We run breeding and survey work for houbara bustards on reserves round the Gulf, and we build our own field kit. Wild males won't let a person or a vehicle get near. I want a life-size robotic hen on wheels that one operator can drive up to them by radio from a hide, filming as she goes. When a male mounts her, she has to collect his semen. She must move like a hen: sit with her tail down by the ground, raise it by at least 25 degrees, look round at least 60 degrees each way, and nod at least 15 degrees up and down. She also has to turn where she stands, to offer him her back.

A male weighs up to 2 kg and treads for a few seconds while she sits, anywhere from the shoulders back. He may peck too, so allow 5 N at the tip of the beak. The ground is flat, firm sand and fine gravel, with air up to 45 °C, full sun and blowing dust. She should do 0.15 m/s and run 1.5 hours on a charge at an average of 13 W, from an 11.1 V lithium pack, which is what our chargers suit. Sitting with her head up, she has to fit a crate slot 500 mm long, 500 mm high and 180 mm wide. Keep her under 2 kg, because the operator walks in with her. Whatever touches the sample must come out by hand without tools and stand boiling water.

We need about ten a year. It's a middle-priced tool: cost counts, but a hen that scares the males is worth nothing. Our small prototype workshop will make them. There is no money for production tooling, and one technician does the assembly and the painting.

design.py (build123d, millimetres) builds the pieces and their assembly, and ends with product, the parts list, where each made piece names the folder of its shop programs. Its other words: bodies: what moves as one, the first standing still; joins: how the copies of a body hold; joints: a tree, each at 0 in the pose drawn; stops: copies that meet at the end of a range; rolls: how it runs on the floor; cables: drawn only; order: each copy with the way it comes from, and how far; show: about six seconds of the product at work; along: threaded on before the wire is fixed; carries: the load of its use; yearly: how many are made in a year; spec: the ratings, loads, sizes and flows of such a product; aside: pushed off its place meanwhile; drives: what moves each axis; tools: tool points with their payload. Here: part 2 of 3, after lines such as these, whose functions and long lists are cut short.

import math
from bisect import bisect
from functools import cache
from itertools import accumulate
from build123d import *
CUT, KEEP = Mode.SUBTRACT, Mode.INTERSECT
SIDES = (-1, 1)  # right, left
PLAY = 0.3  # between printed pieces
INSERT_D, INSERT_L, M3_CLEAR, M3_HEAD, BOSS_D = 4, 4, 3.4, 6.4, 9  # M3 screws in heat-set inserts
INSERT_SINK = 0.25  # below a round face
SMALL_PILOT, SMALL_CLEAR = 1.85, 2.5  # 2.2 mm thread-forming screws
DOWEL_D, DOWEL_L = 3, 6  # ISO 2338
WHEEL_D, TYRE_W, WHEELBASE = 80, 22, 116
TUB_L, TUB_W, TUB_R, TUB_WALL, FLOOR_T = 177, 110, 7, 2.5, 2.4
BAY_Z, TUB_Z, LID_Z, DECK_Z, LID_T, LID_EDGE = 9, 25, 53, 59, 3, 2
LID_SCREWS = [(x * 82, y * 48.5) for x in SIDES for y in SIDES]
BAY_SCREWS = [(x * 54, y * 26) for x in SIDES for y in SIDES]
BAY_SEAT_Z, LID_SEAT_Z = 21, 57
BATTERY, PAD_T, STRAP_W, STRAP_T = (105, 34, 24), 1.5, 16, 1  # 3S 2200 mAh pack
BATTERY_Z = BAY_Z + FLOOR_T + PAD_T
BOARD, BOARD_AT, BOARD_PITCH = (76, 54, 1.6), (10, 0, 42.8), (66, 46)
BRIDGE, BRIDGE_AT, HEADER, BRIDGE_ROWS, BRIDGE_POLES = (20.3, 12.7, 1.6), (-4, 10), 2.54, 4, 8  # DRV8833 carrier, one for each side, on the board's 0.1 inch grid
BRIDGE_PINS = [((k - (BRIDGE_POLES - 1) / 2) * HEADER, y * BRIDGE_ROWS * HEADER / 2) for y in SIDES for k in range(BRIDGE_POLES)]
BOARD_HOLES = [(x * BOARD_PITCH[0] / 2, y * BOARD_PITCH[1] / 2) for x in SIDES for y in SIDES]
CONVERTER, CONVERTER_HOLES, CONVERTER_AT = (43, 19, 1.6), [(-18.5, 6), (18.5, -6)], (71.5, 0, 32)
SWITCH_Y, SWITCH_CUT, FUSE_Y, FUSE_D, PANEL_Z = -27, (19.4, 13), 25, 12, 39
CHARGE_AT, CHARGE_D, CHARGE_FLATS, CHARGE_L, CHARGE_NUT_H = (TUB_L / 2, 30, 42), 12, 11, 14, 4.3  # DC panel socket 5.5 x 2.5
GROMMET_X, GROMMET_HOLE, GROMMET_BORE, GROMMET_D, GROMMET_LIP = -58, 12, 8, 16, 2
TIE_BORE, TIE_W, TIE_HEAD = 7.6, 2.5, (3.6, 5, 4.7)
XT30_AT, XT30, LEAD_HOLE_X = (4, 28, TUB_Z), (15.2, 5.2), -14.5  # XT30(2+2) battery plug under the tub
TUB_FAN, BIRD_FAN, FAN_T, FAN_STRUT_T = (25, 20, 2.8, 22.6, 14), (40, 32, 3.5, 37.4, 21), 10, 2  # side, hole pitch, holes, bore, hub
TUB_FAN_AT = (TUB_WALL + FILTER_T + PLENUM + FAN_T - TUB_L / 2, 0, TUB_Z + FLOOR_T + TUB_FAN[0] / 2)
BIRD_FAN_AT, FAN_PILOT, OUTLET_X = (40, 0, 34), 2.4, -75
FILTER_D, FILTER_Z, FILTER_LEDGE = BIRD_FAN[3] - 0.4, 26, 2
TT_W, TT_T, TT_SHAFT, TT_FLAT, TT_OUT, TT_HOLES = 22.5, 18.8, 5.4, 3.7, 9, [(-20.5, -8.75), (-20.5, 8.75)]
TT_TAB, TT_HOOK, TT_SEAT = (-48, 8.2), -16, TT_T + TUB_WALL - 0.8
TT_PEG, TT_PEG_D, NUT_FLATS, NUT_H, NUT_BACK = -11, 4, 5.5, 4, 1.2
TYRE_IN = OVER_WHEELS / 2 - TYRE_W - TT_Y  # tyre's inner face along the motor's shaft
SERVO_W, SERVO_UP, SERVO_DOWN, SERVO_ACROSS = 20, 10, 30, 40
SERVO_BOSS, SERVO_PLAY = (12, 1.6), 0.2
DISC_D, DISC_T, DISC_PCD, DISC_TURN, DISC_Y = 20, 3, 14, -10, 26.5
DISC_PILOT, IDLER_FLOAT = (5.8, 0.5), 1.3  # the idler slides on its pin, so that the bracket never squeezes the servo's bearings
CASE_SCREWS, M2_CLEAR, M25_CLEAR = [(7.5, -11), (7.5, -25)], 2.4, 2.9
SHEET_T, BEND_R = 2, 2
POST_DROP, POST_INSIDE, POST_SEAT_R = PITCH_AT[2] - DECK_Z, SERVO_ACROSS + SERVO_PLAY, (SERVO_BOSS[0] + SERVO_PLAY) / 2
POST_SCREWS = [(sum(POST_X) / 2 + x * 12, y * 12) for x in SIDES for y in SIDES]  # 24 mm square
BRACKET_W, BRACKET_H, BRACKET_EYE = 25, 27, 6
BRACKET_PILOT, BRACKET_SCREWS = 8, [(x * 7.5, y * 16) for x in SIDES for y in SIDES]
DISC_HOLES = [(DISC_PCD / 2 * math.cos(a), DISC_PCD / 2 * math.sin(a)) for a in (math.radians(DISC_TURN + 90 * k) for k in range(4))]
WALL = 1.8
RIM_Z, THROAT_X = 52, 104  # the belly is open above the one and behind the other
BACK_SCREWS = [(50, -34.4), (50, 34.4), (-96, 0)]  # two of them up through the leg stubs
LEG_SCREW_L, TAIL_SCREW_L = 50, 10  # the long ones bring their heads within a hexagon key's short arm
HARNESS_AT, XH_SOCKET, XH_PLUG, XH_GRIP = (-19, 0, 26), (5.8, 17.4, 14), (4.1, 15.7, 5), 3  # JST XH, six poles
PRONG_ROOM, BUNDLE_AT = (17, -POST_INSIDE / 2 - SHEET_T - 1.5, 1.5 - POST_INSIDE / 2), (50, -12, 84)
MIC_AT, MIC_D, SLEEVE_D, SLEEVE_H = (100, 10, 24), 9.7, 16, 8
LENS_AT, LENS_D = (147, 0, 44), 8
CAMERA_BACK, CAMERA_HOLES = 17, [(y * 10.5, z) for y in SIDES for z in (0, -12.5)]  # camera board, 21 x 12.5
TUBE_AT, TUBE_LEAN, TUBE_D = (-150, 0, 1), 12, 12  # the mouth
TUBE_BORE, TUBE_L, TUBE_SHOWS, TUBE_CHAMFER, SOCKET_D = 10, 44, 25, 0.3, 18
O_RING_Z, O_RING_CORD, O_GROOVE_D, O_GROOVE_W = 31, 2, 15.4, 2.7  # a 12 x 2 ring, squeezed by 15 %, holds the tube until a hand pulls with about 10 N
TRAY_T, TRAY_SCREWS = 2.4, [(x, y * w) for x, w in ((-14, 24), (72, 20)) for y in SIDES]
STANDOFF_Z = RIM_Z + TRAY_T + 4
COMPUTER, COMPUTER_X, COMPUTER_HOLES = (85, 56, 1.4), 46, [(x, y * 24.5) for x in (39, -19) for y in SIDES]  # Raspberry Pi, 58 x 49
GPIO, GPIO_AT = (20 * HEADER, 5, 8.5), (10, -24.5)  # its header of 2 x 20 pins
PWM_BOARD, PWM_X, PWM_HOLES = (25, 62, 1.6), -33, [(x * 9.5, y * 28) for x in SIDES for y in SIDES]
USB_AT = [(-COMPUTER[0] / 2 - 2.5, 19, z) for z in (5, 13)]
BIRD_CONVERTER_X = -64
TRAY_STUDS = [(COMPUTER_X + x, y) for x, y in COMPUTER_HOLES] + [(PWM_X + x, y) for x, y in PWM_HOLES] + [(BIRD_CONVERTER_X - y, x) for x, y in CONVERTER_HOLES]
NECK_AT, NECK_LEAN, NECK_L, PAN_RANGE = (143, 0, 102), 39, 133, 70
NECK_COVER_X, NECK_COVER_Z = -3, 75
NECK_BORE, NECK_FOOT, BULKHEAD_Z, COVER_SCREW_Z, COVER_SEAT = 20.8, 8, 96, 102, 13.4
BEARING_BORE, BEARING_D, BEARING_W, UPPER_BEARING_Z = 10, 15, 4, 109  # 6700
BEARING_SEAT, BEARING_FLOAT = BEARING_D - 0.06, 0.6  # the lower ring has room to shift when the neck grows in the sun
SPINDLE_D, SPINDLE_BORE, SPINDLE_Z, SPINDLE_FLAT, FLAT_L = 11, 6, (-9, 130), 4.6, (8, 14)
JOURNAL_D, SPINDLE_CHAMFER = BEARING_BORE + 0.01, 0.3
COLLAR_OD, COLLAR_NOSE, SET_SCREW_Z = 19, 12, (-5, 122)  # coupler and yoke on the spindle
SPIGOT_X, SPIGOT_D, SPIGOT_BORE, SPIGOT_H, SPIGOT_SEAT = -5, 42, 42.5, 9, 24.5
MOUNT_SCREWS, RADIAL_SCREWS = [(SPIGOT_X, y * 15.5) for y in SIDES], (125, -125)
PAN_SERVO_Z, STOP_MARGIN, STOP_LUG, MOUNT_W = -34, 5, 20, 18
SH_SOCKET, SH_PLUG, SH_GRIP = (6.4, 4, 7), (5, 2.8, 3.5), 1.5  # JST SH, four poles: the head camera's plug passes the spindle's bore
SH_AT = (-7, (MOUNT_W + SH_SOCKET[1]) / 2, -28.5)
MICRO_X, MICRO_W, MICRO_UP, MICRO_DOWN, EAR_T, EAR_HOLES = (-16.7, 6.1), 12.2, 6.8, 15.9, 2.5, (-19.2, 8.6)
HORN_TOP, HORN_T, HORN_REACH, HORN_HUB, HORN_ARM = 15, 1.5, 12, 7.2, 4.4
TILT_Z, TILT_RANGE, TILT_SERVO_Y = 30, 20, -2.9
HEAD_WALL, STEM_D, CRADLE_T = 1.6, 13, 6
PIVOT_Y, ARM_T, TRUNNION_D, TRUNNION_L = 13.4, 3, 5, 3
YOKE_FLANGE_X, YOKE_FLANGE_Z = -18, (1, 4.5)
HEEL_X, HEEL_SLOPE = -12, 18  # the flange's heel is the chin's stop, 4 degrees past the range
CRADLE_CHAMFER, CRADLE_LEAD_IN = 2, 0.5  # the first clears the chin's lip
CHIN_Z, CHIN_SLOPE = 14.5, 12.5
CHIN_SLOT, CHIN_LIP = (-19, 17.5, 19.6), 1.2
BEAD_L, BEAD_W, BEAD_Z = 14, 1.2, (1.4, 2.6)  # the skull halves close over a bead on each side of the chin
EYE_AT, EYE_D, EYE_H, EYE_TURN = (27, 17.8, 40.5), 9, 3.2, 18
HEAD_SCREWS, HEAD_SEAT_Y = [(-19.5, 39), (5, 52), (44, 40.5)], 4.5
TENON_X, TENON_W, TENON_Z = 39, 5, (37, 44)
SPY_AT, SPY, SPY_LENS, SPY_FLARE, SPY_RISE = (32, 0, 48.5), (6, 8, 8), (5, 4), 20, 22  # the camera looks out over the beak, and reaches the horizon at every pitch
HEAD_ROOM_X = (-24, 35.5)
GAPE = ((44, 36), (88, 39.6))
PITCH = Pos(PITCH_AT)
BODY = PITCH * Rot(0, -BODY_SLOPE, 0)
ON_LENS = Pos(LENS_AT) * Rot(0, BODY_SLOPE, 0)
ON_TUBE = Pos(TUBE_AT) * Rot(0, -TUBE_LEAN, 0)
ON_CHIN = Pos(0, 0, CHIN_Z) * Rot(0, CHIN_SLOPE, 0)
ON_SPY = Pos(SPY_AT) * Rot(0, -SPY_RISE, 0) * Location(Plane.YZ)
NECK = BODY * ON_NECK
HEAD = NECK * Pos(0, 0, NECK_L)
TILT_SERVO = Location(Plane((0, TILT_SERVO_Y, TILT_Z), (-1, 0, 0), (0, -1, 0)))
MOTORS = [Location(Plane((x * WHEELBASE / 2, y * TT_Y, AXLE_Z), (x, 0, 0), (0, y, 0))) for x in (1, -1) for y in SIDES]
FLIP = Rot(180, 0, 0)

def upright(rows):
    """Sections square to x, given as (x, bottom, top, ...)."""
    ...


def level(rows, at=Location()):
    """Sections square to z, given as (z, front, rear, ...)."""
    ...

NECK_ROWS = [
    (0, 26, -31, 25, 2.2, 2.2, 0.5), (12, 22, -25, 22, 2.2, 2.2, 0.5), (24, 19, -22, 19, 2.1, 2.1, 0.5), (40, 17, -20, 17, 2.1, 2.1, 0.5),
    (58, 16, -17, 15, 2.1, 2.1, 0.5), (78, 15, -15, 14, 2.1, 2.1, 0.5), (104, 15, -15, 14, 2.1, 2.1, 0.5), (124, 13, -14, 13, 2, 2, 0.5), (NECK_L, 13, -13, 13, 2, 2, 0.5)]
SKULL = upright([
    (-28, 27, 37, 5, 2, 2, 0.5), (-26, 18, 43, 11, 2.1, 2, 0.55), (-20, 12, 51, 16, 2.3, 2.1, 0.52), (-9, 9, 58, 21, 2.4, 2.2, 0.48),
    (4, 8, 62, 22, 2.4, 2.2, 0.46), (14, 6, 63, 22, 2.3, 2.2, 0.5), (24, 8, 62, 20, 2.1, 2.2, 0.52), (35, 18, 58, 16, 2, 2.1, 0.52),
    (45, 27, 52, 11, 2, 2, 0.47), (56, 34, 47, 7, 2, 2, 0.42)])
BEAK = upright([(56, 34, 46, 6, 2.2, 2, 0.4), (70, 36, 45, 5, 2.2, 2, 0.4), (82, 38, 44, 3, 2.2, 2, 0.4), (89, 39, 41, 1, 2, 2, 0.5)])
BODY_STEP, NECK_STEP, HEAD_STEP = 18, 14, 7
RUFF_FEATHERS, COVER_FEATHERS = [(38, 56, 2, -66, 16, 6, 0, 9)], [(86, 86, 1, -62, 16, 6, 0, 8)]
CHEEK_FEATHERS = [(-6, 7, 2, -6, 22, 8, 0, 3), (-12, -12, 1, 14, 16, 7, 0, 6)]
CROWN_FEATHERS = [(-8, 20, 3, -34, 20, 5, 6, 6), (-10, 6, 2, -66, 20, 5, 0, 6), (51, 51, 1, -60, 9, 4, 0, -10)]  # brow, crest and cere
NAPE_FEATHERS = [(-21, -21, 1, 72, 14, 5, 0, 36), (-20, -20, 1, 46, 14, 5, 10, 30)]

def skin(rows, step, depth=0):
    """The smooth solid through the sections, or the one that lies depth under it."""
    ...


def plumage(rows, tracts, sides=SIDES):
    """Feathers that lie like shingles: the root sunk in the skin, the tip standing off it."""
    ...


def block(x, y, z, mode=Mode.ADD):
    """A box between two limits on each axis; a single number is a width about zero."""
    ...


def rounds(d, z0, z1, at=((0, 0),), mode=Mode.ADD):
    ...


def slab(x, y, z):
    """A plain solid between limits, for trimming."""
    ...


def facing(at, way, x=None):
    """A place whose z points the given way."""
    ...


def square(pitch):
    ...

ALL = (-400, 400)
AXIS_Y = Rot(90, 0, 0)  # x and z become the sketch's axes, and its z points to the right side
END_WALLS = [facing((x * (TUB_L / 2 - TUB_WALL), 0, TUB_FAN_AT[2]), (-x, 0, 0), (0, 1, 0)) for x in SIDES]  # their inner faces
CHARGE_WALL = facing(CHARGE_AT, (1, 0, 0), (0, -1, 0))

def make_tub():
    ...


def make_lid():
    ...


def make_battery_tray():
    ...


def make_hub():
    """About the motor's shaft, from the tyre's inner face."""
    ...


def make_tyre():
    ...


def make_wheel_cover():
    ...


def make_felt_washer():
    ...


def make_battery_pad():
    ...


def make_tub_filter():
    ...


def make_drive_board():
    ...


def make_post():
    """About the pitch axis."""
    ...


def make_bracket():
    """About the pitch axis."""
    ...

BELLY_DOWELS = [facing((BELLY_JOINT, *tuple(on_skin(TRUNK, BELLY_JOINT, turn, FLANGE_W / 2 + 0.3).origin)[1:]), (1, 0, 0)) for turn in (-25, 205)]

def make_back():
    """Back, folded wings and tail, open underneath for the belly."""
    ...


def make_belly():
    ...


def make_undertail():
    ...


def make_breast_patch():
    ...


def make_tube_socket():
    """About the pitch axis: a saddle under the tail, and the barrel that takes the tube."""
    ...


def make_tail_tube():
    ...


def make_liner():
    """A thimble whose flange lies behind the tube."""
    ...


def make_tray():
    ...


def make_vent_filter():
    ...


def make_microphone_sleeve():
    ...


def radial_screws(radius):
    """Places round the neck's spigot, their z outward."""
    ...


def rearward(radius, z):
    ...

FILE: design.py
def ruff(tracts):
    """Feathers on the neck, which count their x along its axis."""
    lying = upright([(z, -front, -rear, *rest) for z, front, rear, *rest in NECK_ROWS])
    return [Rot(0, -90, 0) * blade for blade in plumage(lying, tracts)]


def make_neck():
    rows, bore, shoulder = level(NECK_ROWS), NECK_BORE / 2, BEARING_D / 2 - 0.8
    with BuildPart() as neck:
        add(skin(rows, NECK_STEP))
        add(ruff(RUFF_FEATHERS))
        add(skin(rows, NECK_STEP, WALL) & slab(ALL, ALL, (NECK_FOOT, NECK_COVER_Z - 4)), mode=CUT)
        add(slab((ALL[0], NECK_COVER_X), ALL, (NECK_COVER_Z, ALL[1])) - Solid.make_cylinder(bore, NECK_L), mode=CUT)  # opening for the cover
        with BuildSketch(Plane.XZ):  # bores, with the two bearing seats
            seat, low, top = BEARING_SEAT / 2, BEARING_W + BEARING_FLOAT, UPPER_BEARING_Z + BEARING_W
            Polygon((0, 0), (seat + 0.4, 0), (seat, 0.4), (seat, low), (shoulder, low), (shoulder, NECK_FOOT + 1), (bore, NECK_FOOT + 1), (bore, BULKHEAD_Z - 3.7),
                    (shoulder, BULKHEAD_Z), (shoulder, UPPER_BEARING_Z), (seat, UPPER_BEARING_Z), (seat, top - 0.4), (seat + 0.4, top), (bore, top), (bore, NECK_L), (0, NECK_L), align=None)
        revolve(axis=Axis.Z, mode=CUT)
        block((-bore - 1, NECK_COVER_X), NECK_BORE + 2, (BULKHEAD_Z - 5, BULKHEAD_Z - 2), CUT)
        rounds(INSERT_D, 0, 6, MOUNT_SCREWS, CUT)
        with Locations(rearward(bore, COVER_SCREW_Z)):
            rounds(3, -4, 0, mode=CUT)
    return neck.part


def make_neck_cover():
    with BuildPart() as cover:
        add(skin(level(NECK_ROWS), NECK_STEP))
        add(ruff(COVER_FEATHERS))
        block((ALL[0], NECK_COVER_X - PLAY), 100, (NECK_COVER_Z + PLAY, ALL[1]), KEEP)
        rounds(NECK_BORE, 0, NECK_L, mode=CUT)
        with Locations(rearward(COVER_SEAT, COVER_SCREW_Z)):
            rounds(M2_CLEAR, -5, 0, mode=CUT)
            rounds(4.6, 0, 5, mode=CUT)
    return cover.part


def make_spindle():
    (low, high), flat = SPINDLE_Z, (-SPINDLE_D, -SPINDLE_FLAT)
    with BuildPart() as spindle:
        rounds(JOURNAL_D, low, high)
        chamfer(edges().filter_by(GeomType.CIRCLE), SPINDLE_CHAMFER)
        rounds(SPINDLE_D, BEARING_W, UPPER_BEARING_Z)
        rounds(SPINDLE_BORE, low, high, mode=CUT)
        block(flat, SPINDLE_D, (low, low + FLAT_L[0]), CUT)
        block(flat, SPINDLE_D, (high - FLAT_L[1], high), CUT)
    return spindle.part


def spindle_socket(mouth, end, flat_from, screw_z):
    """The D-shaped bore for an end of the spindle, and the hole for its set screw."""
    bore = JOURNAL_D + 0.25
    rounds(bore, mouth, flat_from, mode=CUT)
    add(Solid.make_cylinder(bore / 2, abs(end - flat_from), Plane((0, 0, min(end, flat_from)))) & slab((-SPINDLE_FLAT - 0.15, ALL[1]), ALL, ALL), mode=CUT)
    with Locations(rearward(COLLAR_OD / 2, screw_z)):
        rounds(INSERT_D, -6, 1, mode=CUT)


def horn_recess(end_play=0):
    """In the servo's coordinates: the shaped seat of its horn."""
    floor = HORN_TOP + end_play
    rounds(HORN_HUB + PLAY, HORN_TOP - 4, floor, mode=CUT)
    rounds(5, floor, floor + 1.3, mode=CUT)
    block((HORN_ARM / 2 - HORN_REACH, 0), HORN_ARM + PLAY, (HORN_TOP - 4, floor), CUT)
    rounds(HORN_ARM + PLAY, HORN_TOP - 4, floor, [(HORN_ARM / 2 - HORN_REACH, 0)], CUT)


def servo_window(z0, z1):
    """In the servo's coordinates: the window for its case and the pilots for its ear screws."""
    block((MICRO_X[0] - 0.25, MICRO_X[1] + 0.25), MICRO_W + 0.5, (z0, z1), CUT)
    rounds(1.6, z0, z1, [(x, 0) for x in EAR_HOLES], CUT)


def sector(radius, half_angle):
    with BuildSketch() as fan:
        Circle(radius)
        x, y = 3 * radius * math.cos(math.radians(half_angle)), 3 * radius * math.sin(math.radians(half_angle))
        Polygon((0, 0), (x, -y), (4 * radius, 0), (x, y), align=None, mode=KEEP)
    return fan.sketch


def make_coupler():
    low, bottom = SPINDLE_Z[0], PAN_SERVO_Z + HORN_TOP - 2.4
    with BuildPart() as coupler:
        rounds(COLLAR_OD, bottom, -0.6)
        rounds(COLLAR_NOSE, -0.6, 0)
        block((-HORN_REACH - 2, 0), HORN_ARM + 4, (bottom, bottom + 4.4))
        extrude(Pos(0, 0, -SPIGOT_H + 1) * sector(COLLAR_OD / 2 + 2.5, STOP_LUG), amount=6)  # stop lug
        spindle_socket(0, low, low + FLAT_L[0] - 0.4, SET_SCREW_Z[0])
        rounds(SPINDLE_BORE, bottom, low, mode=CUT)
        block((-COLLAR_OD, 0), SPINDLE_BORE - 1, (low - 8, low - 1.4), CUT)  # the leads leave at the rear, where they have room to swing
        with Locations((0, 0, PAN_SERVO_Z)):
            horn_recess(0.45)  # the bearings take all thrust
    return coupler.part


def make_pan_mount():
    floor = PAN_SERVO_Z + EAR_T
    with BuildPart() as mount:
        block((-SPIGOT_D, SPIGOT_D), MOUNT_W, (floor, 0))
        block((-21, COLLAR_OD / 2 + 2), 20, (floor + CRADLE_T, 0), CUT)
        rounds(SPIGOT_D, -SPIGOT_H, 0, [(SPIGOT_X, 0)])
        rounds(SPIGOT_D, floor, 0, [(SPIGOT_X, 0)], KEEP)
        with BuildSketch(Plane.XY.offset(-SPIGOT_H)):
            with Locations((-2.5, 0)):
                SlotOverall(COLLAR_OD + 7, COLLAR_OD + 2)
            add(sector(COLLAR_OD / 2 + 3, PAN_RANGE + STOP_MARGIN + STOP_LUG))  # its ends stop the coupler's lug
        extrude(amount=SPIGOT_H, mode=CUT)
        rounds(M3_CLEAR, -SPIGOT_H, 0, MOUNT_SCREWS, CUT)
        rounds(M3_HEAD, -SPIGOT_H, 2 - SPIGOT_H, MOUNT_SCREWS, CUT)
        with Locations(*radial_screws(SPIGOT_D / 2)):
            rounds(INSERT_D, -5.6, 1, mode=CUT)
        with Locations((0, 0, PAN_SERVO_Z)):
            servo_window(EAR_T, EAR_T + CRADLE_T)
    return mount.part


# ---------------------------------------------------------------- head

def make_yoke():
    mouth, end, shelf = UPPER_BEARING_Z + BEARING_W - NECK_L, SPINDLE_Z[1] - NECK_L, TILT_Z - MICRO_W / 2 - 0.4
    with BuildPart() as yoke:
        rounds(COLLAR_NOSE, mouth, mouth + 0.6)
        rounds(COLLAR_OD, mouth + 0.6, 0)
        rounds(STEM_D, 0, shelf)
        with BuildSketch(Plane.XY.offset(YOKE_FLANGE_Z[0])):
            with Locations(((YOKE_FLANGE_X + STEM_D / 2) / 2, 0)):
                Ellipse((STEM_D / 2 - YOKE_FLANGE_X) / 2 + 0.2, COLLAR_OD / 2)
        extrude(amount=YOKE_FLANGE_Z[1] - YOKE_FLANGE_Z[0])
        with Locations(Pos(HEEL_X, 0, YOKE_FLANGE_Z[1]) * Rot(0, -HEEL_SLOPE, 0)):
            block((YOKE_FLANGE_X, 0), COLLAR_OD, (0, YOKE_FLANGE_Z[1]), CUT)
        block(STEM_D - 1, (0, PIVOT_Y + ARM_T), (shelf - ARM_T, shelf))
        block(STEM_D - 3, (PIVOT_Y, PIVOT_Y + ARM_T), (shelf, TILT_Z))  # arm for the plain pivot
        with Locations(facing((0, PIVOT_Y, TILT_Z), (0, 1, 0))):
            rounds(STEM_D - 3, 0, ARM_T)
            rounds(TRUNNION_D, ARM_T, ARM_T + TRUNNION_L)
        chamfer(faces().sort_by(Axis.Y)[-1].edges(), 0.3)
        with Locations(TILT_SERVO):  # the cradle is open above, so that the servo drops in with its lead trailing behind
            block((EAR_HOLES[0] - 3, EAR_HOLES[1] + 3), (-MICRO_W / 2, MICRO_W / 2 + 2.8), (-CRADLE_T, 0))
            servo_window(-CRADLE_T, 0)
        chamfer(edges().filter_by(Axis.Y).group_by(Axis.Z)[-1].sort_by(Axis.X)[1:3], CRADLE_LEAD_IN)
        chamfer(edges().filter_by(Axis.Y).group_by(Axis.X)[-1].sort_by(Axis.Z)[0], CRADLE_CHAMFER)
        spindle_socket(mouth, end, end - FLAT_L[1] + 0.4, SET_SCREW_Z[1] - NECK_L)
        rounds(SPINDLE_BORE, end, shelf - 3.4, mode=CUT)
        block(STEM_D + 2, 5, (10, shelf - 3.4), CUT)  # the leads leave here
    return yoke.part


def chin_slot(grown):
    x0, x1, width = CHIN_SLOT
    with BuildSketch() as slot:
        with Locations(((x0 + x1) / 2, 0)):
            SlotOverall(x1 - x0 + 2 * grown, width + 2 * grown)
    return slot.sketch


def chin_beads(grown, top, mode):
    with Locations(ON_CHIN):
        for side in SIDES:
            edge = CHIN_SLOT[2] / 2
            block(BEAD_L + 2 * grown, (side * edge, side * (edge + CHIN_LIP + BEAD_W + grown)), (BEAD_Z[0] - grown, top), mode)


def eye_place(side):
    x, y, z = EYE_AT
    return facing((x, side * y, z), (math.sin(math.radians(EYE_TURN)), side * math.cos(math.radians(EYE_TURN)), 0.1))


def gape():
    """The line between the mandibles, as two shallow grooves."""
    (x0, z0), (x1, z1) = GAPE
    for side in SIDES:
        ends = Vector(x0, side * 11.6, z0), Vector(BEAK[0][0], side * 6.8, z0 + 1), Vector(x1, side * 2.2, z1)
        for a, b in zip(ends, ends[1:]):
            add(Solid.make_cylinder(0.9, (b - a).length, Plane(a, z_dir=b - a)), mode=CUT)


def skull(side):
    """Half of the head above the chin."""
    wide, front = (0, 60) if side > 0 else (-60, 0), SPY[0] + SPY_LENS[1]
    room = skin(SKULL, HEAD_STEP, HEAD_WALL) & slab(HEAD_ROOM_X, ALL, ALL)
    room -= ON_CHIN * slab(ALL, ALL, (-60, 2))
    room -= ON_SPY * slab((-6, 6), (-6, 12), (-1.6, 9))
    room -= eye_place(side) * Solid.make_cylinder(EYE_D / 2 + 1.5, 10, Plane((0, 0, -1.6)))
    room -= slab((-6, 6), (PIVOT_Y + ARM_T + 0.4, 60), (TILT_Z - 5, TILT_Z + 5)) if side > 0 else TILT_SERVO * slab((-HORN_REACH - 2, 6), (-6, 6), (HORN_TOP - 2.4, 40))
    for x, z in HEAD_SCREWS[:2]:
        room -= Solid.make_cylinder(3.7, 120, Plane((x, -60, z), z_dir=(0, 1, 0)))
    with BuildPart() as half:
        add(skin(SKULL, HEAD_STEP) & slab(ALL, wide, ALL))
        add(plumage(SKULL, CHEEK_FEATHERS + CROWN_FEATHERS, (side,)))
        with Locations(eye_place(side)):  # eyelid
            with Locations((0, 0, -0.4)):
                Cone(EYE_D / 2 + 3.6, EYE_D / 2 + 0.8, 4.4)
        add(room, mode=CUT)
        with Locations(ON_CHIN):
            block(200, 200, (-60, 0), CUT)
        extrude(chin_slot(CHIN_LIP + PLAY), amount=CHIN_Z + 7, mode=CUT)
        chin_beads(0.2, BEAD_Z[1] + PLAY, CUT)
        with Locations(eye_place(side)):
            rounds(EYE_D + 0.2, 0, 6, mode=CUT)
        block((TENON_X - PLAY, ALL[1]), TENON_W + PLAY, (TENON_Z[0] - PLAY / 2, TENON_Z[1] + PLAY / 2), CUT)
        with Locations(ON_SPY):
            block(SPY[1] + PLAY, SPY[2] + PLAY, (0, SPY[0] + PLAY), CUT)
            rounds(SPY_LENS[0] + 0.4, 0, front, mode=CUT)
            with Locations((0, 0, front + 6)):  # widens for its view
                Cone(SPY_LENS[0] / 2 + 0.2, SPY_LENS[0] / 2 + 0.2 + 12 * math.tan(math.radians(SPY_FLARE)), 12, mode=CUT)
            block((0, 4), (-7, 2), (-2, 0), CUT)  # for its lead
        with Locations(AXIS_Y):
            if side > 0:
                rounds(SMALL_CLEAR, -HEAD_SEAT_Y, 0, HEAD_SCREWS, CUT)
                rounds(4.6, -30, -HEAD_SEAT_Y, HEAD_SCREWS, CUT)
                rounds(TRUNNION_D + PLAY, -PIVOT_Y - ARM_T - TRUNNION_L - 0.4, 0, [(0, TILT_Z)], CUT)
            else:
                rounds(SMALL_PILOT, 0, 9.2, HEAD_SCREWS, CUT)
        if side < 0:
            with Locations(TILT_SERVO):
                horn_recess()
        gape()
    return half.part


def make_right_skull():
    return skull(-1)


def make_left_skull():
    return skull(1)


def make_chin():
    with BuildPart() as chin:
        add(skin(SKULL, HEAD_STEP))
        add(plumage(SKULL, NAPE_FEATHERS))
        add(ON_CHIN * slab(ALL, ALL, (-60, 0)), mode=KEEP)
        add(Solid.extrude(chin_slot(CHIN_LIP).face(), (0, 0, 40)) & ON_CHIN * slab(ALL, ALL, (-0.2, BEAD_Z[1])))  # lip that enters the skull
        chin_beads(0, BEAD_Z[1], Mode.ADD)
        extrude(chin_slot(0), amount=TILT_Z, mode=CUT)
    return chin.part


def make_beak():
    with BuildPart() as beak:
        add(skin(BEAK, HEAD_STEP))
        gape()
        block((TENON_X, BEAK[0][0]), TENON_W, TENON_Z)
        with Locations(AXIS_Y):
            rounds(SMALL_CLEAR, -TENON_W, TENON_W, HEAD_SCREWS[2:], CUT)
    return beak.part


# ---------------------------------------------------------------- bought

def make_eye():
    with BuildPart() as eye:
        with BuildSketch(Plane.XZ):
            with BuildLine():
                Polyline((0, EYE_H), (0, 0), (EYE_D / 2, 0), (EYE_D / 2, 1))
                TangentArc((0, EYE_H), (EYE_D / 2, 1), tangent=(1, 0))
            make_face()
        revolve(axis=Axis.Z)
    return eye.part


def make_gear_motor():
    with BuildPart() as motor:
        block((-26.3, 11.3), TT_W, (0, TT_T))
        fillet(edges().filter_by(Axis.Z).group_by(Axis.X)[-1], 5)
        block((11, 17), 5.4, (TT_T / 2 - 1.5, TT_T / 2 + 1.5))  # front lug
        block((TT_HOOK - 1, TT_HOOK + 1), TT_W + 1.6, (TT_T / 2 - 1.5, TT_T / 2 + 1.5))  # hooks for the strap
        rounds(9, TT_T, TT_T + 0.4)
        rounds(TT_PEG_D, -2, 0, [(TT_PEG, 0)])
        rounds(3.1, 0, TT_T, [*TT_HOLES, (14.3, 0)], CUT)
        rounds(TT_SHAFT + 0.2, 1, TT_T + 1, mode=CUT)
    return motor.part


def make_motor_can():
    with BuildPart() as can:
        with BuildSketch(Plane.YZ.offset(-26.3)):
            Circle(10.1)
            Rectangle(21, 15.1, mode=KEEP)
        extrude(amount=-23.7)
        with Locations(facing((-50, 0, 0), (-1, 0, 0))):
            rounds(10, 0, 1)
        with Locations(*[(TT_TAB[0], 0, side * TT_TAB[1]) for side in SIDES]):  # solder tabs
            Box(0.4, 2.2, 2)
    return can.part


def make_motor_strap():
    with BuildPart() as strap:
        with Locations((0, 0, TT_T / 2)):
            block((-53, TT_HOOK + 2), TT_W + 1.8, 5.4)
            block((-52, 0), TT_W + 0.2, 6, CUT)
            block((TT_HOOK - 1.2, TT_HOOK + 1.2), 2 * TT_W, 3.4, CUT)
    return strap.part


def make_motor_shaft():
    with BuildPart() as shaft:
        with BuildSketch(Plane.XY.offset(TT_T)):
            Circle(TT_SHAFT / 2)
            Rectangle(TT_FLAT, TT_SHAFT, mode=KEEP)
        extrude(amount=TT_OUT)
        rounds(TT_SHAFT, 1.1, TT_T)
        rounds(1.8, TT_T + TT_OUT - 7, TT_T + TT_OUT, mode=CUT)
    return shaft.part


def make_pitch_servo():
    with BuildPart() as case:
        block(SERVO_W, SERVO_ACROSS, (-SERVO_DOWN, SERVO_UP))
        fillet(edges().filter_by(Axis.Y), 1.5)
        chamfer(faces().filter_by(Axis.Y).edges(), 0.6)
        for y in (-11, 13):  # seams of the case
            add(slab(ALL, (y, y + 0.4), ALL) - slab((0.3 - SERVO_W / 2, SERVO_W / 2 - 0.3), ALL, (0.3 - SERVO_DOWN, SERVO_UP - 0.3)), mode=CUT)
        with Locations(AXIS_Y):
            rounds(SERVO_BOSS[0], -SERVO_ACROSS / 2 - SERVO_BOSS[1], SERVO_ACROSS / 2 + SERVO_BOSS[1])
            for side in SIDES:
                rounds(6, side * 14, side * 22, mode=CUT)
                rounds(2, side * 15, side * 20, CASE_SCREWS, CUT)
    return case.part


def make_servo_disc(turn, end_float=0):
    """Shaft and disc of the pitch servo, along z from the middle of its case. Its pilot enters the bracket's eye."""
    with BuildPart() as disc:
        rounds(DISC_D, DISC_Y - DISC_T, DISC_Y)
        chamfer(faces().sort_by(Axis.Z)[-1].edges(), 0.5)
        rounds(DISC_PILOT[0], DISC_Y, DISC_Y + DISC_PILOT[1])
        chamfer(faces().sort_by(Axis.Z)[-1].edges(), 0.3)
        rounds(9, SERVO_ACROSS / 2 + SERVO_BOSS[1] + 0.1 + end_float, DISC_Y)
        rounds(5.9, 14.1 + end_float, DISC_Y)
        rounds(2.5, DISC_Y - DISC_T, DISC_Y, [(turn * x, y) for x, y in DISC_HOLES], CUT)
        rounds(4, DISC_Y - 1.5, DISC_Y + DISC_PILOT[1], mode=CUT)
    return disc.part


def make_micro_servo():
    with BuildPart() as case:
        block(MICRO_X, MICRO_W, (-MICRO_DOWN, MICRO_UP))
        block((EAR_HOLES[0] - 2.25, EAR_HOLES[1] + 2.25), MICRO_W, (0, EAR_T))
        rounds(11.6, MICRO_UP, MICRO_UP + 4)
        rounds(5.6, MICRO_UP, MICRO_UP + 4, [(-6.6, 0)])
        rounds(2.1, 0, EAR_T, [(x, 0) for x in EAR_HOLES], CUT)
        rounds(4.9, MICRO_UP - 2, MICRO_UP + 4, mode=CUT)
    return case.part


def make_servo_horn():
    """The micro servo's output with its single horn, trimmed, and the horn's screw."""
    with BuildPart() as horn:
        rounds(4.8, MICRO_UP - 1.9, HORN_TOP)
        rounds(HORN_HUB, MICRO_UP + 4.1, HORN_TOP)
        block((HORN_ARM / 2 - HORN_REACH, 0), HORN_ARM, (HORN_TOP - HORN_T, HORN_TOP))
        rounds(HORN_ARM, HORN_TOP - HORN_T, HORN_TOP, [(HORN_ARM / 2 - HORN_REACH, 0)])
        rounds(3.6, HORN_TOP, HORN_TOP + 1)
    return horn.part


def make_ring(bore, outside, width):
    with BuildPart() as ring:
        rounds(outside, 0, width)
        rounds(bore, 0, width, mode=CUT)
    return ring.part


def make_outer_ring():
    """With its shields, which lie below its faces."""
    with BuildPart() as ring:
        add(make_ring(13.6, BEARING_D, BEARING_W))
        with Locations((0, 0, 0.3)):
            add(make_ring(11.7, BEARING_D - 1, BEARING_W - 0.6))
    return ring.part


def make_battery():
    with BuildPart() as pack:
        block(BATTERY[0], BATTERY[1], (0, BATTERY[2]))
        fillet(edges().filter_by(Axis.X), 2)
    return pack.part


def make_strap():
    low, high = BAY_Z + STRAP_T, BATTERY_Z + BATTERY[2]
    with BuildPart() as strap:
        block(STRAP_W, BATTERY[1] + 2 * STRAP_T, (low - STRAP_T, high + STRAP_T))
        fillet(edges().filter_by(Axis.X), STRAP_T)
        block(STRAP_W, BATTERY[1], (low, high), CUT)
    return strap.part


def make_battery_socket():
    with BuildPart() as socket:
        block((-12, 0), XT30[0], (-XT30[1], 0))
        block((-5, 0), XT30[0] - 1.6, (0.7 - XT30[1], -0.7), CUT)
    return socket.part


def make_battery_plug():
    with BuildPart() as plug:
        block((0, 8), XT30[0], (-XT30[1] - 0.1, -0.1))
        block((-5, 0), XT30[0] - 1.6, (0.7 - XT30[1], -0.7))
    return plug.part


def make_charge_socket():
    with BuildPart() as socket:
        rounds(CHARGE_D, -CHARGE_L, 0)
        block(CHARGE_FLATS, CHARGE_D, (-CHARGE_L, 0), KEEP)
        rounds(13.8, 0, 2)
        rounds(6.3, -8, 2, mode=CUT)
        rounds(2.5, -8, 0)
        for y in (0, -4):  # tags of pin and sleeve
            block(2.2, (y - 0.2, y + 0.2), (-CHARGE_L - 4.5, -CHARGE_L))
    return socket.part


def make_dust_cap():
    with BuildPart() as cap:
        rounds(13, 0, 2)
        fillet(faces().sort_by(Axis.Z)[-1].edges(), 0.8)
        block((-10, 0), 5, (0, 1))  # tab for a finger
        rounds(6.5, -5, 0)
        rounds(3, -5, 0, mode=CUT)
    return cap.part


def make_fan(side, pitch, hole, bore, hub):
    """The frame, standing on the struts, where the air leaves; the lead leaves at -y."""
    with BuildPart() as frame:
        with BuildSketch():
            RectangleRounded(side, side, 2)
            Circle(bore / 2, mode=CUT)
            with Locations(*square(pitch)):
                Circle(hole / 2, mode=CUT)
        extrude(amount=FAN_T)
        rounds(hub, 0, FAN_STRUT_T)
        with PolarLocations(0, 3, -90):
            block((0, bore / 2 + 0.5), 3.4, (0, FAN_STRUT_T))
        rounds(3, 0, FAN_T / 2)  # bearing
    return frame.part


def make_fan_rotor(bore, hub):
    low, high = FAN_STRUT_T + 0.4, FAN_T - 0.5
    with BuildPart() as rotor:
        with PolarLocations(0, 7):
            with Locations(Pos(0, 0, (low + high) / 2) * Rot(45, 0, 0)):
                block((hub / 2 - 1.5, bore / 2), high - low, 0.8)
        rounds(hub, low, high)
        rounds(bore - 1, low, high, mode=KEEP)
        rounds(3, low, FAN_T / 2, mode=CUT)
    return rotor.part


def make_o_ring():
    with BuildPart() as ring:
        Torus((TUBE_D + O_RING_CORD) / 2, O_RING_CORD / 2)
    return ring.part


def make_camera_socket():
    with BuildPart() as socket:  # JST SH
        block(*SH_SOCKET[:2], (-SH_SOCKET[2], 0))
        block(*SH_PLUG[:2], (-SH_PLUG[2], 0), CUT)
    return socket.part


def make_camera_plug():
    with BuildPart() as plug:  # JST SH
        block(*SH_PLUG[:2], (-SH_PLUG[2], SH_GRIP))
    return plug.part


def make_harness_socket():
    with BuildPart() as socket:  # JST XH
        block(*XH_SOCKET[:2], (0, XH_SOCKET[2]))
        block(*XH_PLUG[:2], (0, XH_PLUG[2]), CUT)
    return socket.part


def make_harness_plug():
    with BuildPart() as plug:  # JST XH
        block(*XH_PLUG[:2], (0, XH_PLUG[2]))
        block(XH_PLUG[0] + 0.7, XH_PLUG[1] + 1.6, (-XH_GRIP, 0))
    return plug.part


def make_converter():
    with BuildPart() as module:
        block(CONVERTER[0], CONVERTER[1], (0, CONVERTER[2]))
        block((-2, 10), 12, (0, 8.6))  # inductor
        block((-11, -4), 9, (0, 5))
        rounds(6.3, 0, 10, [(-16, -4), (16, 4)])
        rounds(2.7, 0, CONVERTER[2], CONVERTER_HOLES, CUT)
    return module.part

def make_bridge_module():
    """It stands on its two pin strips."""
    with BuildPart() as module:
        block(*BRIDGE[:2], (HEADER, HEADER + BRIDGE[2]))
        block(5, 4.4, (HEADER, HEADER + BRIDGE[2] + 1.1))
        with Locations(*[(0, y * BRIDGE_ROWS * HEADER / 2) for y in SIDES]):
            block(BRIDGE[0], HEADER, (0, HEADER))
        rounds(0.8, -BOARD[2] - 1, HEADER + BRIDGE[2] + 1, BRIDGE_PINS)
    return module.part


def make_switch():
    with BuildPart() as switch:
        block(21, 15, (0, 2))
        block(SWITCH_CUT[0] - 0.4, SWITCH_CUT[1] - 0.3, (-12.5, 0))
        with BuildSketch(Plane.XZ):
            Polygon((-8, 2), (8, 2), (8, 5), (0, 2.6), (-8, 2.4), align=None)  # rocker
            for side in SIDES:  # catches
                Polygon((side * 9.4, -TUB_WALL), (side * 10.1, -TUB_WALL), (side * 9.4, -8), align=None)
        extrude(amount=5, both=True)
        for x in (0, 7):
            block((x - 0.4, x + 0.4), 4.8, (-20, -12.5))
    return switch.part


def make_fuse_holder():
    with BuildPart() as holder:
        rounds(15, 0, 2.5)
        rounds(11, 2.5, 7)
        rounds(FUSE_D, -9, 0)
        rounds(9.5, -19, -9)
        block(0.6, 2.8, (-23, -19))
    return holder.part


def make_grommet():
    with BuildPart() as grommet:
        rounds(GROMMET_D, 0, GROMMET_LIP)
        rounds(GROMMET_D, -LID_T - GROMMET_LIP, -LID_T)
        fillet(edges().filter_by(GeomType.CIRCLE), 0.8)
        rounds(GROMMET_HOLE, -LID_T, 0)
        rounds(GROMMET_BORE, -LID_T - GROMMET_LIP, GROMMET_LIP, mode=CUT)
        fillet([edge for edge in edges().filter_by(GeomType.CIRCLE) if math.isclose(edge.radius, GROMMET_BORE / 2)], 0.4)
    return grommet.part


def make_cable_tie():
    """One is drawn round both leads under the grommet, which it can't pass; one gathers the leads over the computer, clear of the back's lugs."""
    with BuildPart() as tie:
        rounds(TIE_BORE + 2, -TIE_W / 2, TIE_W / 2)
        block((-TIE_BORE / 2 - TIE_HEAD[0], -TIE_BORE / 2), *TIE_HEAD[1:])
        rounds(TIE_BORE, -TIE_W, TIE_W, mode=CUT)
    return tie.part


def make_computer():
    length, width, thick = COMPUTER
    with BuildPart() as computer:
        with BuildSketch():
            RectangleRounded(length, width, 3)
        extrude(amount=thick)
        for y, wide, deep, high in ((19, 13.2, 17.4, 15.6), (1, 13.2, 17.4, 15.6), (-17.7, 16, 21.4, 13.5)):  # USB and network sockets
            block((-length / 2 - 2.5, deep - length / 2 - 2.5), (y - wide / 2, y + wide / 2), (thick, thick + high))
        with Locations(GPIO_AT):  # pin header
            block(*GPIO[:2], (thick, thick + GPIO[2]))
        block((-5, -1), (5.5, 27.5), (thick, thick + 5.5))  # camera socket
        for x in (31.3, 16.5, 3):
            block((x - 3.6, x + 3.6), (21.5, 29), (thick, thick + 3.2))
        block((4, 22), (-13, 5), (thick, thick + 4))  # processor with its heat sink
        for x in range(4, 22, 4):
            block((x, x + 2), (-13, 5), (thick + 4, thick + 12))
        rounds(2.7, 0, thick, COMPUTER_HOLES, CUT)
        with Locations(*USB_AT):
            block((0, 9), 12, 4.5, CUT)
    return computer.part


def make_usb_plug():
    with BuildPart() as plug:  # USB-A, with its lead leaving sideways
        block((-10, 0), 15, 7)
        fillet(edges().filter_by(Axis.X), 1.5)
        block((0, 9), 12.02, 4.52)
    return plug.part


def make_pwm_board():
    with BuildPart() as board:
        block(PWM_BOARD[0], PWM_BOARD[1], (0, PWM_BOARD[2]))
        block((4.5, 12), 46, (0, 10))  # servo headers
        block((-12, -4.5), 10, (0, 10))  # supply terminal
        block((-3, 2), 10, (0, 2.8))
        rounds(8, 0, 12, [(-7, 15)])
        rounds(2.7, 0, PWM_BOARD[2], PWM_HOLES, CUT)
    return board.part


def make_breast_camera():
    with BuildPart() as camera:
        block(25, (-14.7, 9.3), (-CAMERA_BACK - 1, -CAMERA_BACK))
        block(9, 9, (-CAMERA_BACK, -10))
        block(19, (-9.8, -4.8), (-CAMERA_BACK - 3.5, -CAMERA_BACK - 1))  # ribbon socket
        rounds(LENS_D, -10, 0)
        rounds(LENS_D - 3, -0.6, 0, mode=CUT)
        rounds(2.4, -CAMERA_BACK - 1, -CAMERA_BACK, CAMERA_HOLES, CUT)
    return camera.part


def make_head_camera():
    with BuildPart() as camera:
        block(SPY[1], SPY[2], (0, SPY[0]))
        rounds(SPY_LENS[0], 0, SPY[0] + SPY_LENS[1])
    return camera.part


def make_microphone():
    with BuildPart() as microphone:
        rounds(MIC_D, 0, 10)
    return microphone.part


def make_screw(d, length, head_d, head_h, socket=0, point=False):
    """A round-headed screw with a hexagon socket of that size, or else a cross recess."""
    with BuildPart() as screw:
        with BuildSketch(Plane.XZ):
            with BuildLine():
                tip = [(0.2, -length), (d / 2, 0.8 * d - length)] if point else [(0.38 * d, -length), (d / 2, 0.12 * d - length)]
                rim = 0.25 if socket else 0.45 * head_h
                Polyline((0.25 * head_d, head_h), (0, head_h), (0, -length), *tip, (d / 2, 0), (head_d / 2, 0), (head_d / 2, rim))
                RadiusArc((head_d / 2, rim), (0.25 * head_d, head_h), -0.6 * head_d)
            make_face()
        revolve(axis=Axis.Z)
        with BuildSketch(Plane.XY.offset(head_h)):
            if socket:
                RegularPolygon(socket / 2, 6, major_radius=False)
            else:
                Rectangle(0.45 * head_d, 0.12 * head_d)
                Rectangle(0.12 * head_d, 0.45 * head_d)
        extrude(amount=-0.6 * head_h, mode=CUT)
    return screw.part


def make_cap_screw(length):
    with BuildPart() as screw:  # M3
        rounds(3, -length, 0)
        rounds(5.5, 0, 3)
        chamfer(faces().sort_by(Axis.Z)[0].edges() + faces().sort_by(Axis.Z)[-1].edges(), 0.3)
        with BuildSketch(Plane.XY.offset(3)):
            RegularPolygon(1.25, 6, major_radius=False)
        extrude(amount=-1.65, mode=CUT)
    return screw.part


def make_lock_nut():
    with BuildPart() as nut:  # M3
        add(make_nut(3, NUT_FLATS, 2.4))
        with Locations((0, 0, 2.4)):
            add(make_ring(3, 5.2, NUT_H - 2.4))
    return nut.part


def make_nut(d, flats, height):
    with BuildPart() as nut:
        with BuildSketch():
            RegularPolygon(flats / 2, 6, major_radius=False)
            Circle(d / 2, mode=CUT)
        extrude(amount=height)
    return nut.part


def make_insert(d, length):
    with BuildPart() as insert:
        rounds(d + 1, -length, 0)
        rounds(d, -length, 0, mode=CUT)
    return insert.part


def make_pin(d, z0, z1):
    with BuildPart() as pin:
        rounds(d, z0, z1)
        chamfer(edges().filter_by(GeomType.CIRCLE), 0.3)
    return pin.part


def spots(frame, at, z, turn=Location()):
    return [frame * Pos(x, y, z) * turn for x, y in at]


WORLD = Location()
WHEELS = [motor * Pos(0, 0, TYRE_IN) for motor in MOTORS]
REAR_WALL = [facing((-TUB_L / 2, y, PANEL_Z), (-1, 0, 0), (0, 1, 0)) for y in (SWITCH_Y, FUSE_Y)]
FANS = [facing(TUB_FAN_AT, (-1, 0, 0), (0, 0, 1)), BODY * Pos(BIRD_FAN_AT) * facing((0, 0, FAN_T), (0, 0, -1), (0, -1, 0))]
CAMERA_LINK = NECK * facing(SH_AT, (1, 0, 0), (0, 0, 1))
BUNDLE = BODY * facing(BUNDLE_AT, (1, 0, 0), (0, 0, -1))
DRIVE_CONVERTER = Pos(CONVERTER_AT) * Rot(0, 0, 90)
BIRD_CONVERTER = BODY * Pos(BIRD_CONVERTER_X, 0, STANDOFF_Z) * Rot(0, 0, 90)
CAMERA = BODY * ON_LENS * facing((0, 0, 0), (1, 0, 0), (0, 1, 0))
PAN_SERVO = NECK * Pos(0, 0, PAN_SERVO_Z)
EARS = [(x, 0) for x in EAR_HOLES]

if __name__ == "__main__":
    hub, tyre, wheel_cover, felt = make_hub(), make_tyre(), make_wheel_cover(), make_felt_washer()
    gear_motor, motor_can, motor_strap, motor_shaft = make_gear_motor(), make_motor_can(), make_motor_strap(), make_motor_shaft()
    micro_servo, horn, converter, eye, tub_filter = make_micro_servo(), make_servo_horn(), make_converter(), make_eye(), make_tub_filter()
    usb_plug, cable_tie, bridge, fan_screw = make_usb_plug(), make_cable_tie(), make_bridge_module(), make_screw(2.9, 16, 5.5, 2.4, point=True)
    outer_ring, inner_ring = make_outer_ring(), make_ring(BEARING_BORE, 11.6, BEARING_W)
    m3 = {length: make_screw(3, length, 5.7, 1.65, 2) for length in (6, 8, 10, 12, 25)}
    m2, m25 = make_screw(2, 6, 4, 1.6), make_screw(2.5, 5, 5, 2.1)
    tapping, long_tapping = (make_screw(2.2, length, 4.2, 1.8, point=True) for length in (6.5, 13))
    wheel_screw, ear_screw = (make_screw(2, length, 3.8, 1.66, point=True) for length in (6, 8))
    insert, nut, dowel, set_screw, leg_screw = make_insert(3, INSERT_L), make_lock_nut(), make_pin(DOWEL_D, 0, DOWEL_L), make_pin(3, -4, 0), make_cap_screw(LEG_SCREW_L)
    assembly = Compound(children=[
        WORLD * make_tub(),  # Tub-1
        WORLD * make_lid(),  # Lid-1
        WORLD * make_battery_tray(),  # Battery tray-1
        Pos(0, 0, BAY_Z + FLOOR_T) * make_battery_pad(),  # Battery pad-1
        Pos(0, 0, BATTERY_Z) * make_battery(),  # Battery-1
        WORLD * make_strap(),  # Battery strap-1
        Pos(XT30_AT) * make_battery_socket(),  # Battery socket-1
        Pos(XT30_AT) * make_battery_plug(),  # Battery plug-1
        Pos(BOARD_AT) * make_drive_board(),  # Drive board-1
        *[Pos(BOARD_AT) * Pos(BRIDGE_AT[0], side * BRIDGE_AT[1], BOARD[2]) * bridge for side in SIDES],  # Bridge module
        DRIVE_CONVERTER * converter,  # Drive converter-1
        REAR_WALL[0] * make_switch(),  # Main switch-1
        REAR_WALL[1] * make_fuse_holder(),  # Fuse holder-1
        REAR_WALL[1] * Pos(0, 0, -TUB_WALL - 3) * make_nut(FUSE_D, 14, 3),  # Fuse holder nut-1
        CHARGE_WALL * make_charge_socket(),  # Charge socket-1
        CHARGE_WALL * Pos(0, 0, -TUB_WALL - CHARGE_NUT_H) * make_nut(CHARGE_D, 14, CHARGE_NUT_H),  # Charge socket nut-1
        CHARGE_WALL * Pos(0, 0, 2) * make_dust_cap(),  # Dust cap-1
        *[at * tub_filter for at in END_WALLS],  # Tub filter
        FANS[0] * make_fan(*TUB_FAN),  # Tub fan-1
        FANS[0] * make_fan_rotor(*TUB_FAN[3:]),  # Tub fan rotor-1
        Pos(GROMMET_X, 0, DECK_Z) * make_grommet(),  # Grommet-1
        *[at * cable_tie for at in (Pos(GROMMET_X, 0, DECK_Z - LID_T - GROMMET_LIP - TIE_HEAD[2] / 2), BUNDLE)],  # Cable tie
        *[at * gear_motor for at in MOTORS],  # Gear motor
        *[at * Pos(0, 0, TT_T / 2) * motor_can for at in MOTORS],  # Motor can
        *[at * motor_strap for at in MOTORS],  # Motor strap
        *[at * motor_shaft for at in MOTORS],  # Motor shaft
        *[at * m3[25] for motor in MOTORS for at in spots(motor, TT_HOLES, TT_SEAT)],  # Motor screw
        *[at * nut for motor in MOTORS for at in spots(motor, TT_HOLES, 0, FLIP)],  # Motor nut
        *[at * Pos(0, 0, TT_T + TUB_WALL) * felt for at in MOTORS],  # Felt washer
        *[at * hub for at in WHEELS],  # Hub
        *[at * tyre for at in WHEELS],  # Tyre
        *[at * Pos(0, 0, TYRE_W) * wheel_cover for at in WHEELS],  # Wheel cover
        *[at * Pos(0, 0, TT_T + TT_OUT + 2) * wheel_screw for at in MOTORS],  # Wheel screw
        *[at * insert for at in spots(WORLD, LID_SCREWS, LID_Z) + spots(WORLD, BAY_SCREWS, TUB_Z, FLIP)],  # Tub insert
        *[at * m3[8] for at in spots(WORLD, LID_SCREWS, LID_SEAT_Z)],  # Lid screw
        *[at * m3[8] for at in spots(WORLD, BAY_SCREWS, BAY_SEAT_Z, FLIP)],  # Battery tray screw
        *[at * tapping for at in spots(Pos(BOARD_AT), BOARD_HOLES, BOARD[2]) + spots(DRIVE_CONVERTER, CONVERTER_HOLES, CONVERTER[2])],  # Base board screw
        PITCH * make_post(),  # Post-1
        *[at * insert for at in spots(PITCH, POST_SCREWS, -POST_DROP)],  # Lid insert
        *[at * m3[6] for at in spots(PITCH, POST_SCREWS, SHEET_T - POST_DROP)],  # Post screw
        PITCH * make_pitch_servo(),  # Pitch servo-1
        *[PITCH * facing((x, y * (POST_INSIDE / 2 + SHEET_T), z), (0, y, 0)) * m2 for y in SIDES for x, z in CASE_SCREWS],  # Case screw
        BODY * facing((0, 0, 0), (0, -1, 0), (1, 0, 0)) * make_servo_disc(1),  # Drive disc-1
        BODY * facing((0, 0, 0), (0, 1, 0), (-1, 0, 0)) * make_servo_disc(-1, IDLER_FLOAT),  # Idler disc-1
        BODY * make_bracket(),  # Bracket-1
        *[BODY * facing((x, y * (DISC_Y + SHEET_T), z), (0, y, 0)) * m25 for y in SIDES for x, z in DISC_HOLES],  # Disc screw
        *[at * m3[6] for at in spots(BODY, BRACKET_SCREWS, BRACKET_H - SHEET_T, FLIP)],  # Bracket screw
        BODY * make_belly(),  # Belly-1
        BODY * make_undertail(),  # Undertail-1
        BODY * make_breast_patch(),  # Breast patch-1
        PITCH * make_back(),  # Back-1
        *[BODY * at * Pos(0, 0, -DOWEL_L / 2) * dowel for at in BELLY_DOWELS],  # Shell dowel
        *[at * insert for at in spots(BODY, BRACKET_SCREWS, BRACKET_H, FLIP) + spots(BODY, TRAY_SCREWS, RIM_Z)],  # Belly insert
        *[at * insert for at in spots(BODY, BACK_SCREWS, RIM_Z, FLIP)],  # Back insert
        *[at * leg_screw for at in spots(BODY, BACK_SCREWS[:2], RIM_Z + INSERT_L - LEG_SCREW_L, FLIP)],  # Leg screw
        *[at * m3[TAIL_SCREW_L] for at in spots(BODY, BACK_SCREWS[2:], RIM_Z + INSERT_L - TAIL_SCREW_L, FLIP)],  # Tail screw
        BODY * Pos(HARNESS_AT) * make_harness_socket(),  # Harness socket-1
        BODY * Pos(HARNESS_AT) * make_harness_plug(),  # Harness plug-1
        BODY * make_tube_socket(),  # Tube socket-1
        BODY * ON_TUBE * make_tail_tube(),  # Tail tube-1
        BODY * ON_TUBE * Pos(0, 0, TUBE_L) * make_liner(),  # Liner-1
        BODY * ON_TUBE * Pos(0, 0, O_RING_Z) * make_o_ring(),  # Tube ring-1
        BODY * Pos(*BIRD_FAN_AT[:2], FILTER_Z) * make_vent_filter(),  # Vent filter-1
        FANS[1] * make_fan(*BIRD_FAN),  # Bird fan-1
        FANS[1] * make_fan_rotor(*BIRD_FAN[3:]),  # Bird fan rotor-1
        *[at * fan_screw for at in spots(FANS[1], square(BIRD_FAN[1]), 0, FLIP)],  # Fan screw
        BODY * Pos(MIC_AT) * make_microphone_sleeve(),  # Microphone sleeve-1
        BODY * Pos(MIC_AT) * make_microphone(),  # Microphone-1
        CAMERA * make_breast_camera(),  # Breast camera-1
        *[at * tapping for at in spots(CAMERA, CAMERA_HOLES, -CAMERA_BACK - 1, FLIP)],  # Camera screw
        BODY * make_tray(),  # Tray-1
        *[at * m3[6] for at in spots(BODY, TRAY_SCREWS, RIM_Z + TRAY_T)],  # Tray screw
        BODY * Pos(COMPUTER_X, 0, STANDOFF_Z) * make_computer(),  # Computer-1
        *[BODY * Pos(COMPUTER_X, 0, STANDOFF_Z) * Pos(at) * usb_plug for at in USB_AT],  # USB plug
        BODY * Pos(PWM_X, 0, STANDOFF_Z) * make_pwm_board(),  # PWM board-1
        BIRD_CONVERTER * converter,  # Computer converter-1
        *[at * tapping for at in spots(BODY, TRAY_STUDS[:4], STANDOFF_Z + COMPUTER[2]) + spots(BODY, TRAY_STUDS[4:], STANDOFF_Z + PWM_BOARD[2])],  # Bird board screw
        NECK * make_neck(),  # Neck-1
        NECK * make_neck_cover(),  # Neck cover-1
        NECK * rearward(NECK_BORE / 2 - 0.15, COVER_SCREW_Z) * make_insert(2, 3),  # Cover insert-1
        NECK * rearward(COVER_SEAT, COVER_SCREW_Z) * m2,  # Cover screw-1
        *[NECK * Pos(0, 0, z) * outer_ring for z in (0, UPPER_BEARING_Z)],  # Bearing outer ring
        *[NECK * Pos(0, 0, z) * inner_ring for z in (0, UPPER_BEARING_Z)],  # Bearing inner ring
        NECK * make_spindle(),  # Spindle-1
        NECK * make_coupler(),  # Coupler-1
        *[NECK * rearward(COLLAR_OD / 2 - INSERT_SINK, z) * insert for z in SET_SCREW_Z],  # Collar insert
        *[NECK * rearward(SPINDLE_FLAT + 4, z) * set_screw for z in SET_SCREW_Z],  # Set screw
        NECK * make_pan_mount(),  # Pan mount-1
        *[at * insert for at in spots(NECK, MOUNT_SCREWS, 0, FLIP)],  # Neck insert
        *[at * m3[12] for at in spots(NECK, MOUNT_SCREWS, 2 - SPIGOT_H, FLIP)],  # Mount screw
        *[NECK * at * insert for at in radial_screws(SPIGOT_D / 2 - INSERT_SINK)],  # Mount insert
        *[NECK * at * m3[8] for at in radial_screws(SPIGOT_SEAT)],  # Neck screw
        PAN_SERVO * micro_servo,  # Pan servo-1
        PAN_SERVO * horn,  # Pan horn-1
        CAMERA_LINK * make_camera_socket(),  # Camera socket-1
        CAMERA_LINK * make_camera_plug(),  # Camera plug-1
        HEAD * make_yoke(),  # Yoke-1
        HEAD * TILT_SERVO * micro_servo,  # Tilt servo-1
        HEAD * TILT_SERVO * horn,  # Tilt horn-1
        *[at * ear_screw for at in spots(PAN_SERVO, EARS, 0, FLIP) + spots(HEAD * TILT_SERVO, EARS, EAR_T)],  # Ear screw
        HEAD * make_right_skull(),  # Right skull-1
        HEAD * make_left_skull(),  # Left skull-1
        HEAD * make_chin(),  # Chin-1
        HEAD * make_beak(),  # Beak-1
        *[HEAD * eye_place(side) * eye for side in SIDES],  # Eye
        HEAD * ON_SPY * make_head_camera(),  # Head camera-1
        *[HEAD * facing((x, HEAD_SEAT_Y, z), (0, 1, 0)) * long_tapping for x, z in HEAD_SCREWS],  # Skull screw
    ])


def copies(name, first, last=None):
    """Name-1 to Name-first, or Name-first to Name-last."""
    return [f"{name}-{k}" for k in (range(first, last + 1) if last else range(1, first + 1))]


def one(*names):
    return [f"{name}-1" for name in names]


def point(frame, *at):
    return [round(v, 3) for v in (frame * Pos(*at)).position]


def way(frame, *along):
    return [round(v, 5) for v in ((frame * Pos(*along)).position - frame.position).normalized()]


def put(names, frame=WORLD, along=(0, 0, 1), travel=40):
    return {"put": [names] if isinstance(names, str) else names, "from": way(frame, *along), "travel": travel}


def made(material, finish, *names):
    return {name: {"folder": name.lower().replace(" ", "_"), "material": material, "finish": finish} for name in names}


def bought(title, material, finish, grams, **more):
    return {"bought": title, "material": material, "finish": finish, "grams": grams, **more}


def tapped(d, pitch, *holes):
    return [{"male": False, "d": d, "pitch": pitch, "from": list(a), "to": list(b)} for a, b in holes]


def lead(d, finish, *stops):
    """Each stop: body, frame, point and heading."""
    return {"d": d, "finish": finish, "through": [[body, point(frame, *at), way(frame, *along)] for body, frame, at, along in stops]}


def band(d, across, finishes, *stops):
    """Cores side by side; the band starts along "across" and follows the bends without twisting."""
    middle, half = lead(d, RED, *stops)["through"], (len(finishes) - 1) * d / 2
    sides, headings = [Vector(across)], [Vector(heading) for *_, heading in middle]
    for before, after in zip(headings, headings[1:]):
        sides.append(sides[-1] - (before + after) * (sides[-1].dot(after) / max(1 + before.dot(after), 0.01)))
    return [{"d": d, "finish": finish, "through": [[body, point(Pos(at), *(side * (k * d - half))), heading] for (body, at, heading), side in zip(middle, sides)]}
            for k, finish in enumerate(finishes)]


def on(body, frame, *stops):
    return [(body, frame, at, along) for at, along in stops]


XP, XM, YP, YM, ZP, ZM = (1, 0, 0), (-1, 0, 0), (0, 1, 0), (0, -1, 0), (0, 0, 1), (0, 0, -1)
WHEEL_NAMES = ["front right wheel", "front left wheel", "rear right wheel", "rear left wheel"]
TT = "TT gear motor 1:220, 3-6 V, 45 rpm, shaft on one side"
BIG_SERVO = "robot servo standard 60 g, dual shaft, ball bearings, metal gears, 6 V, 2 N m, 2.6 A stall"
SMALL_SERVO = "hobby servo micro 13 g, metal gears, 0.18 N m, its horn cut to 12 mm"
PAN_BEARING = "ball bearing 6700ZZ, 10 x 15 x 4"
XT = "XT30(2+2) connector, 15 A, with two signal poles"
SH = "JST SH wire-to-wire connector, 4 poles, 1 A"
SMALL_FAN, BIG_FAN = "axial fan 25 x 25 x 10, 5 V, 4 m3/h", "axial fan 40 x 40 x 10, 5 V, 11 m3/h"
XH = "JST XH wire-to-wire connector, 6 poles, 3 A"
FUSE = "panel fuse holder 5 x 20, M12, with 6.3 A slow fuse"
SAND, WHITE, BUFF, BLACK = "#d2b694 paint", "#e9eae6 paint", "#e2d6bf paint", "black plastic"
SCREWS = {  # machine screws without a lock nut, but for the battery tray's and the lid's, take a threadlocker that is safe on plastics
    "ISO7380 M3x25": ["Motor screw"], "ISO7380 M3x12": ["Mount screw"], "ISO7380 M3x10": ["Tail screw"], "ISO7380 M3x8": ["Lid screw", "Battery tray screw", "Neck screw"],
    "ISO7380 M3x6": ["Post screw", "Bracket screw", "Tray screw"], "ISO4762 M3x50": ["Leg screw"], "ISO7045 M2x6": ["Case screw", "Cover screw"], "ISO7045 M2.5x5": ["Disc screw"],
    "ISO4026 M3x4": ["Set screw"], "TAPPING 2.9x16": ["Fan screw"], "ORING 12x2": ["Tube ring"],
    "TAPPING 2.2x6.5": ["Base board screw", "Bird board screw", "Camera screw"], "TAPPING 2.2x13": ["Skull screw"], "TAPPING 2x6": ["Wheel screw"], "TAPPING 2x8": ["Ear screw"],
    "ISO10511 M3": ["Motor nut"], "ISO2338 3x6": ["Shell dowel"], "INSERT M2x3": ["Cover insert"],
    "INSERT M3x4": ["Tub insert", "Lid insert", "Belly insert", "Back insert", "Neck insert", "Mount insert", "Collar insert"]}
DARK_SCREWS = ("Lid screw", "Post screw", "Motor screw", "Battery tray screw", "Cover screw")
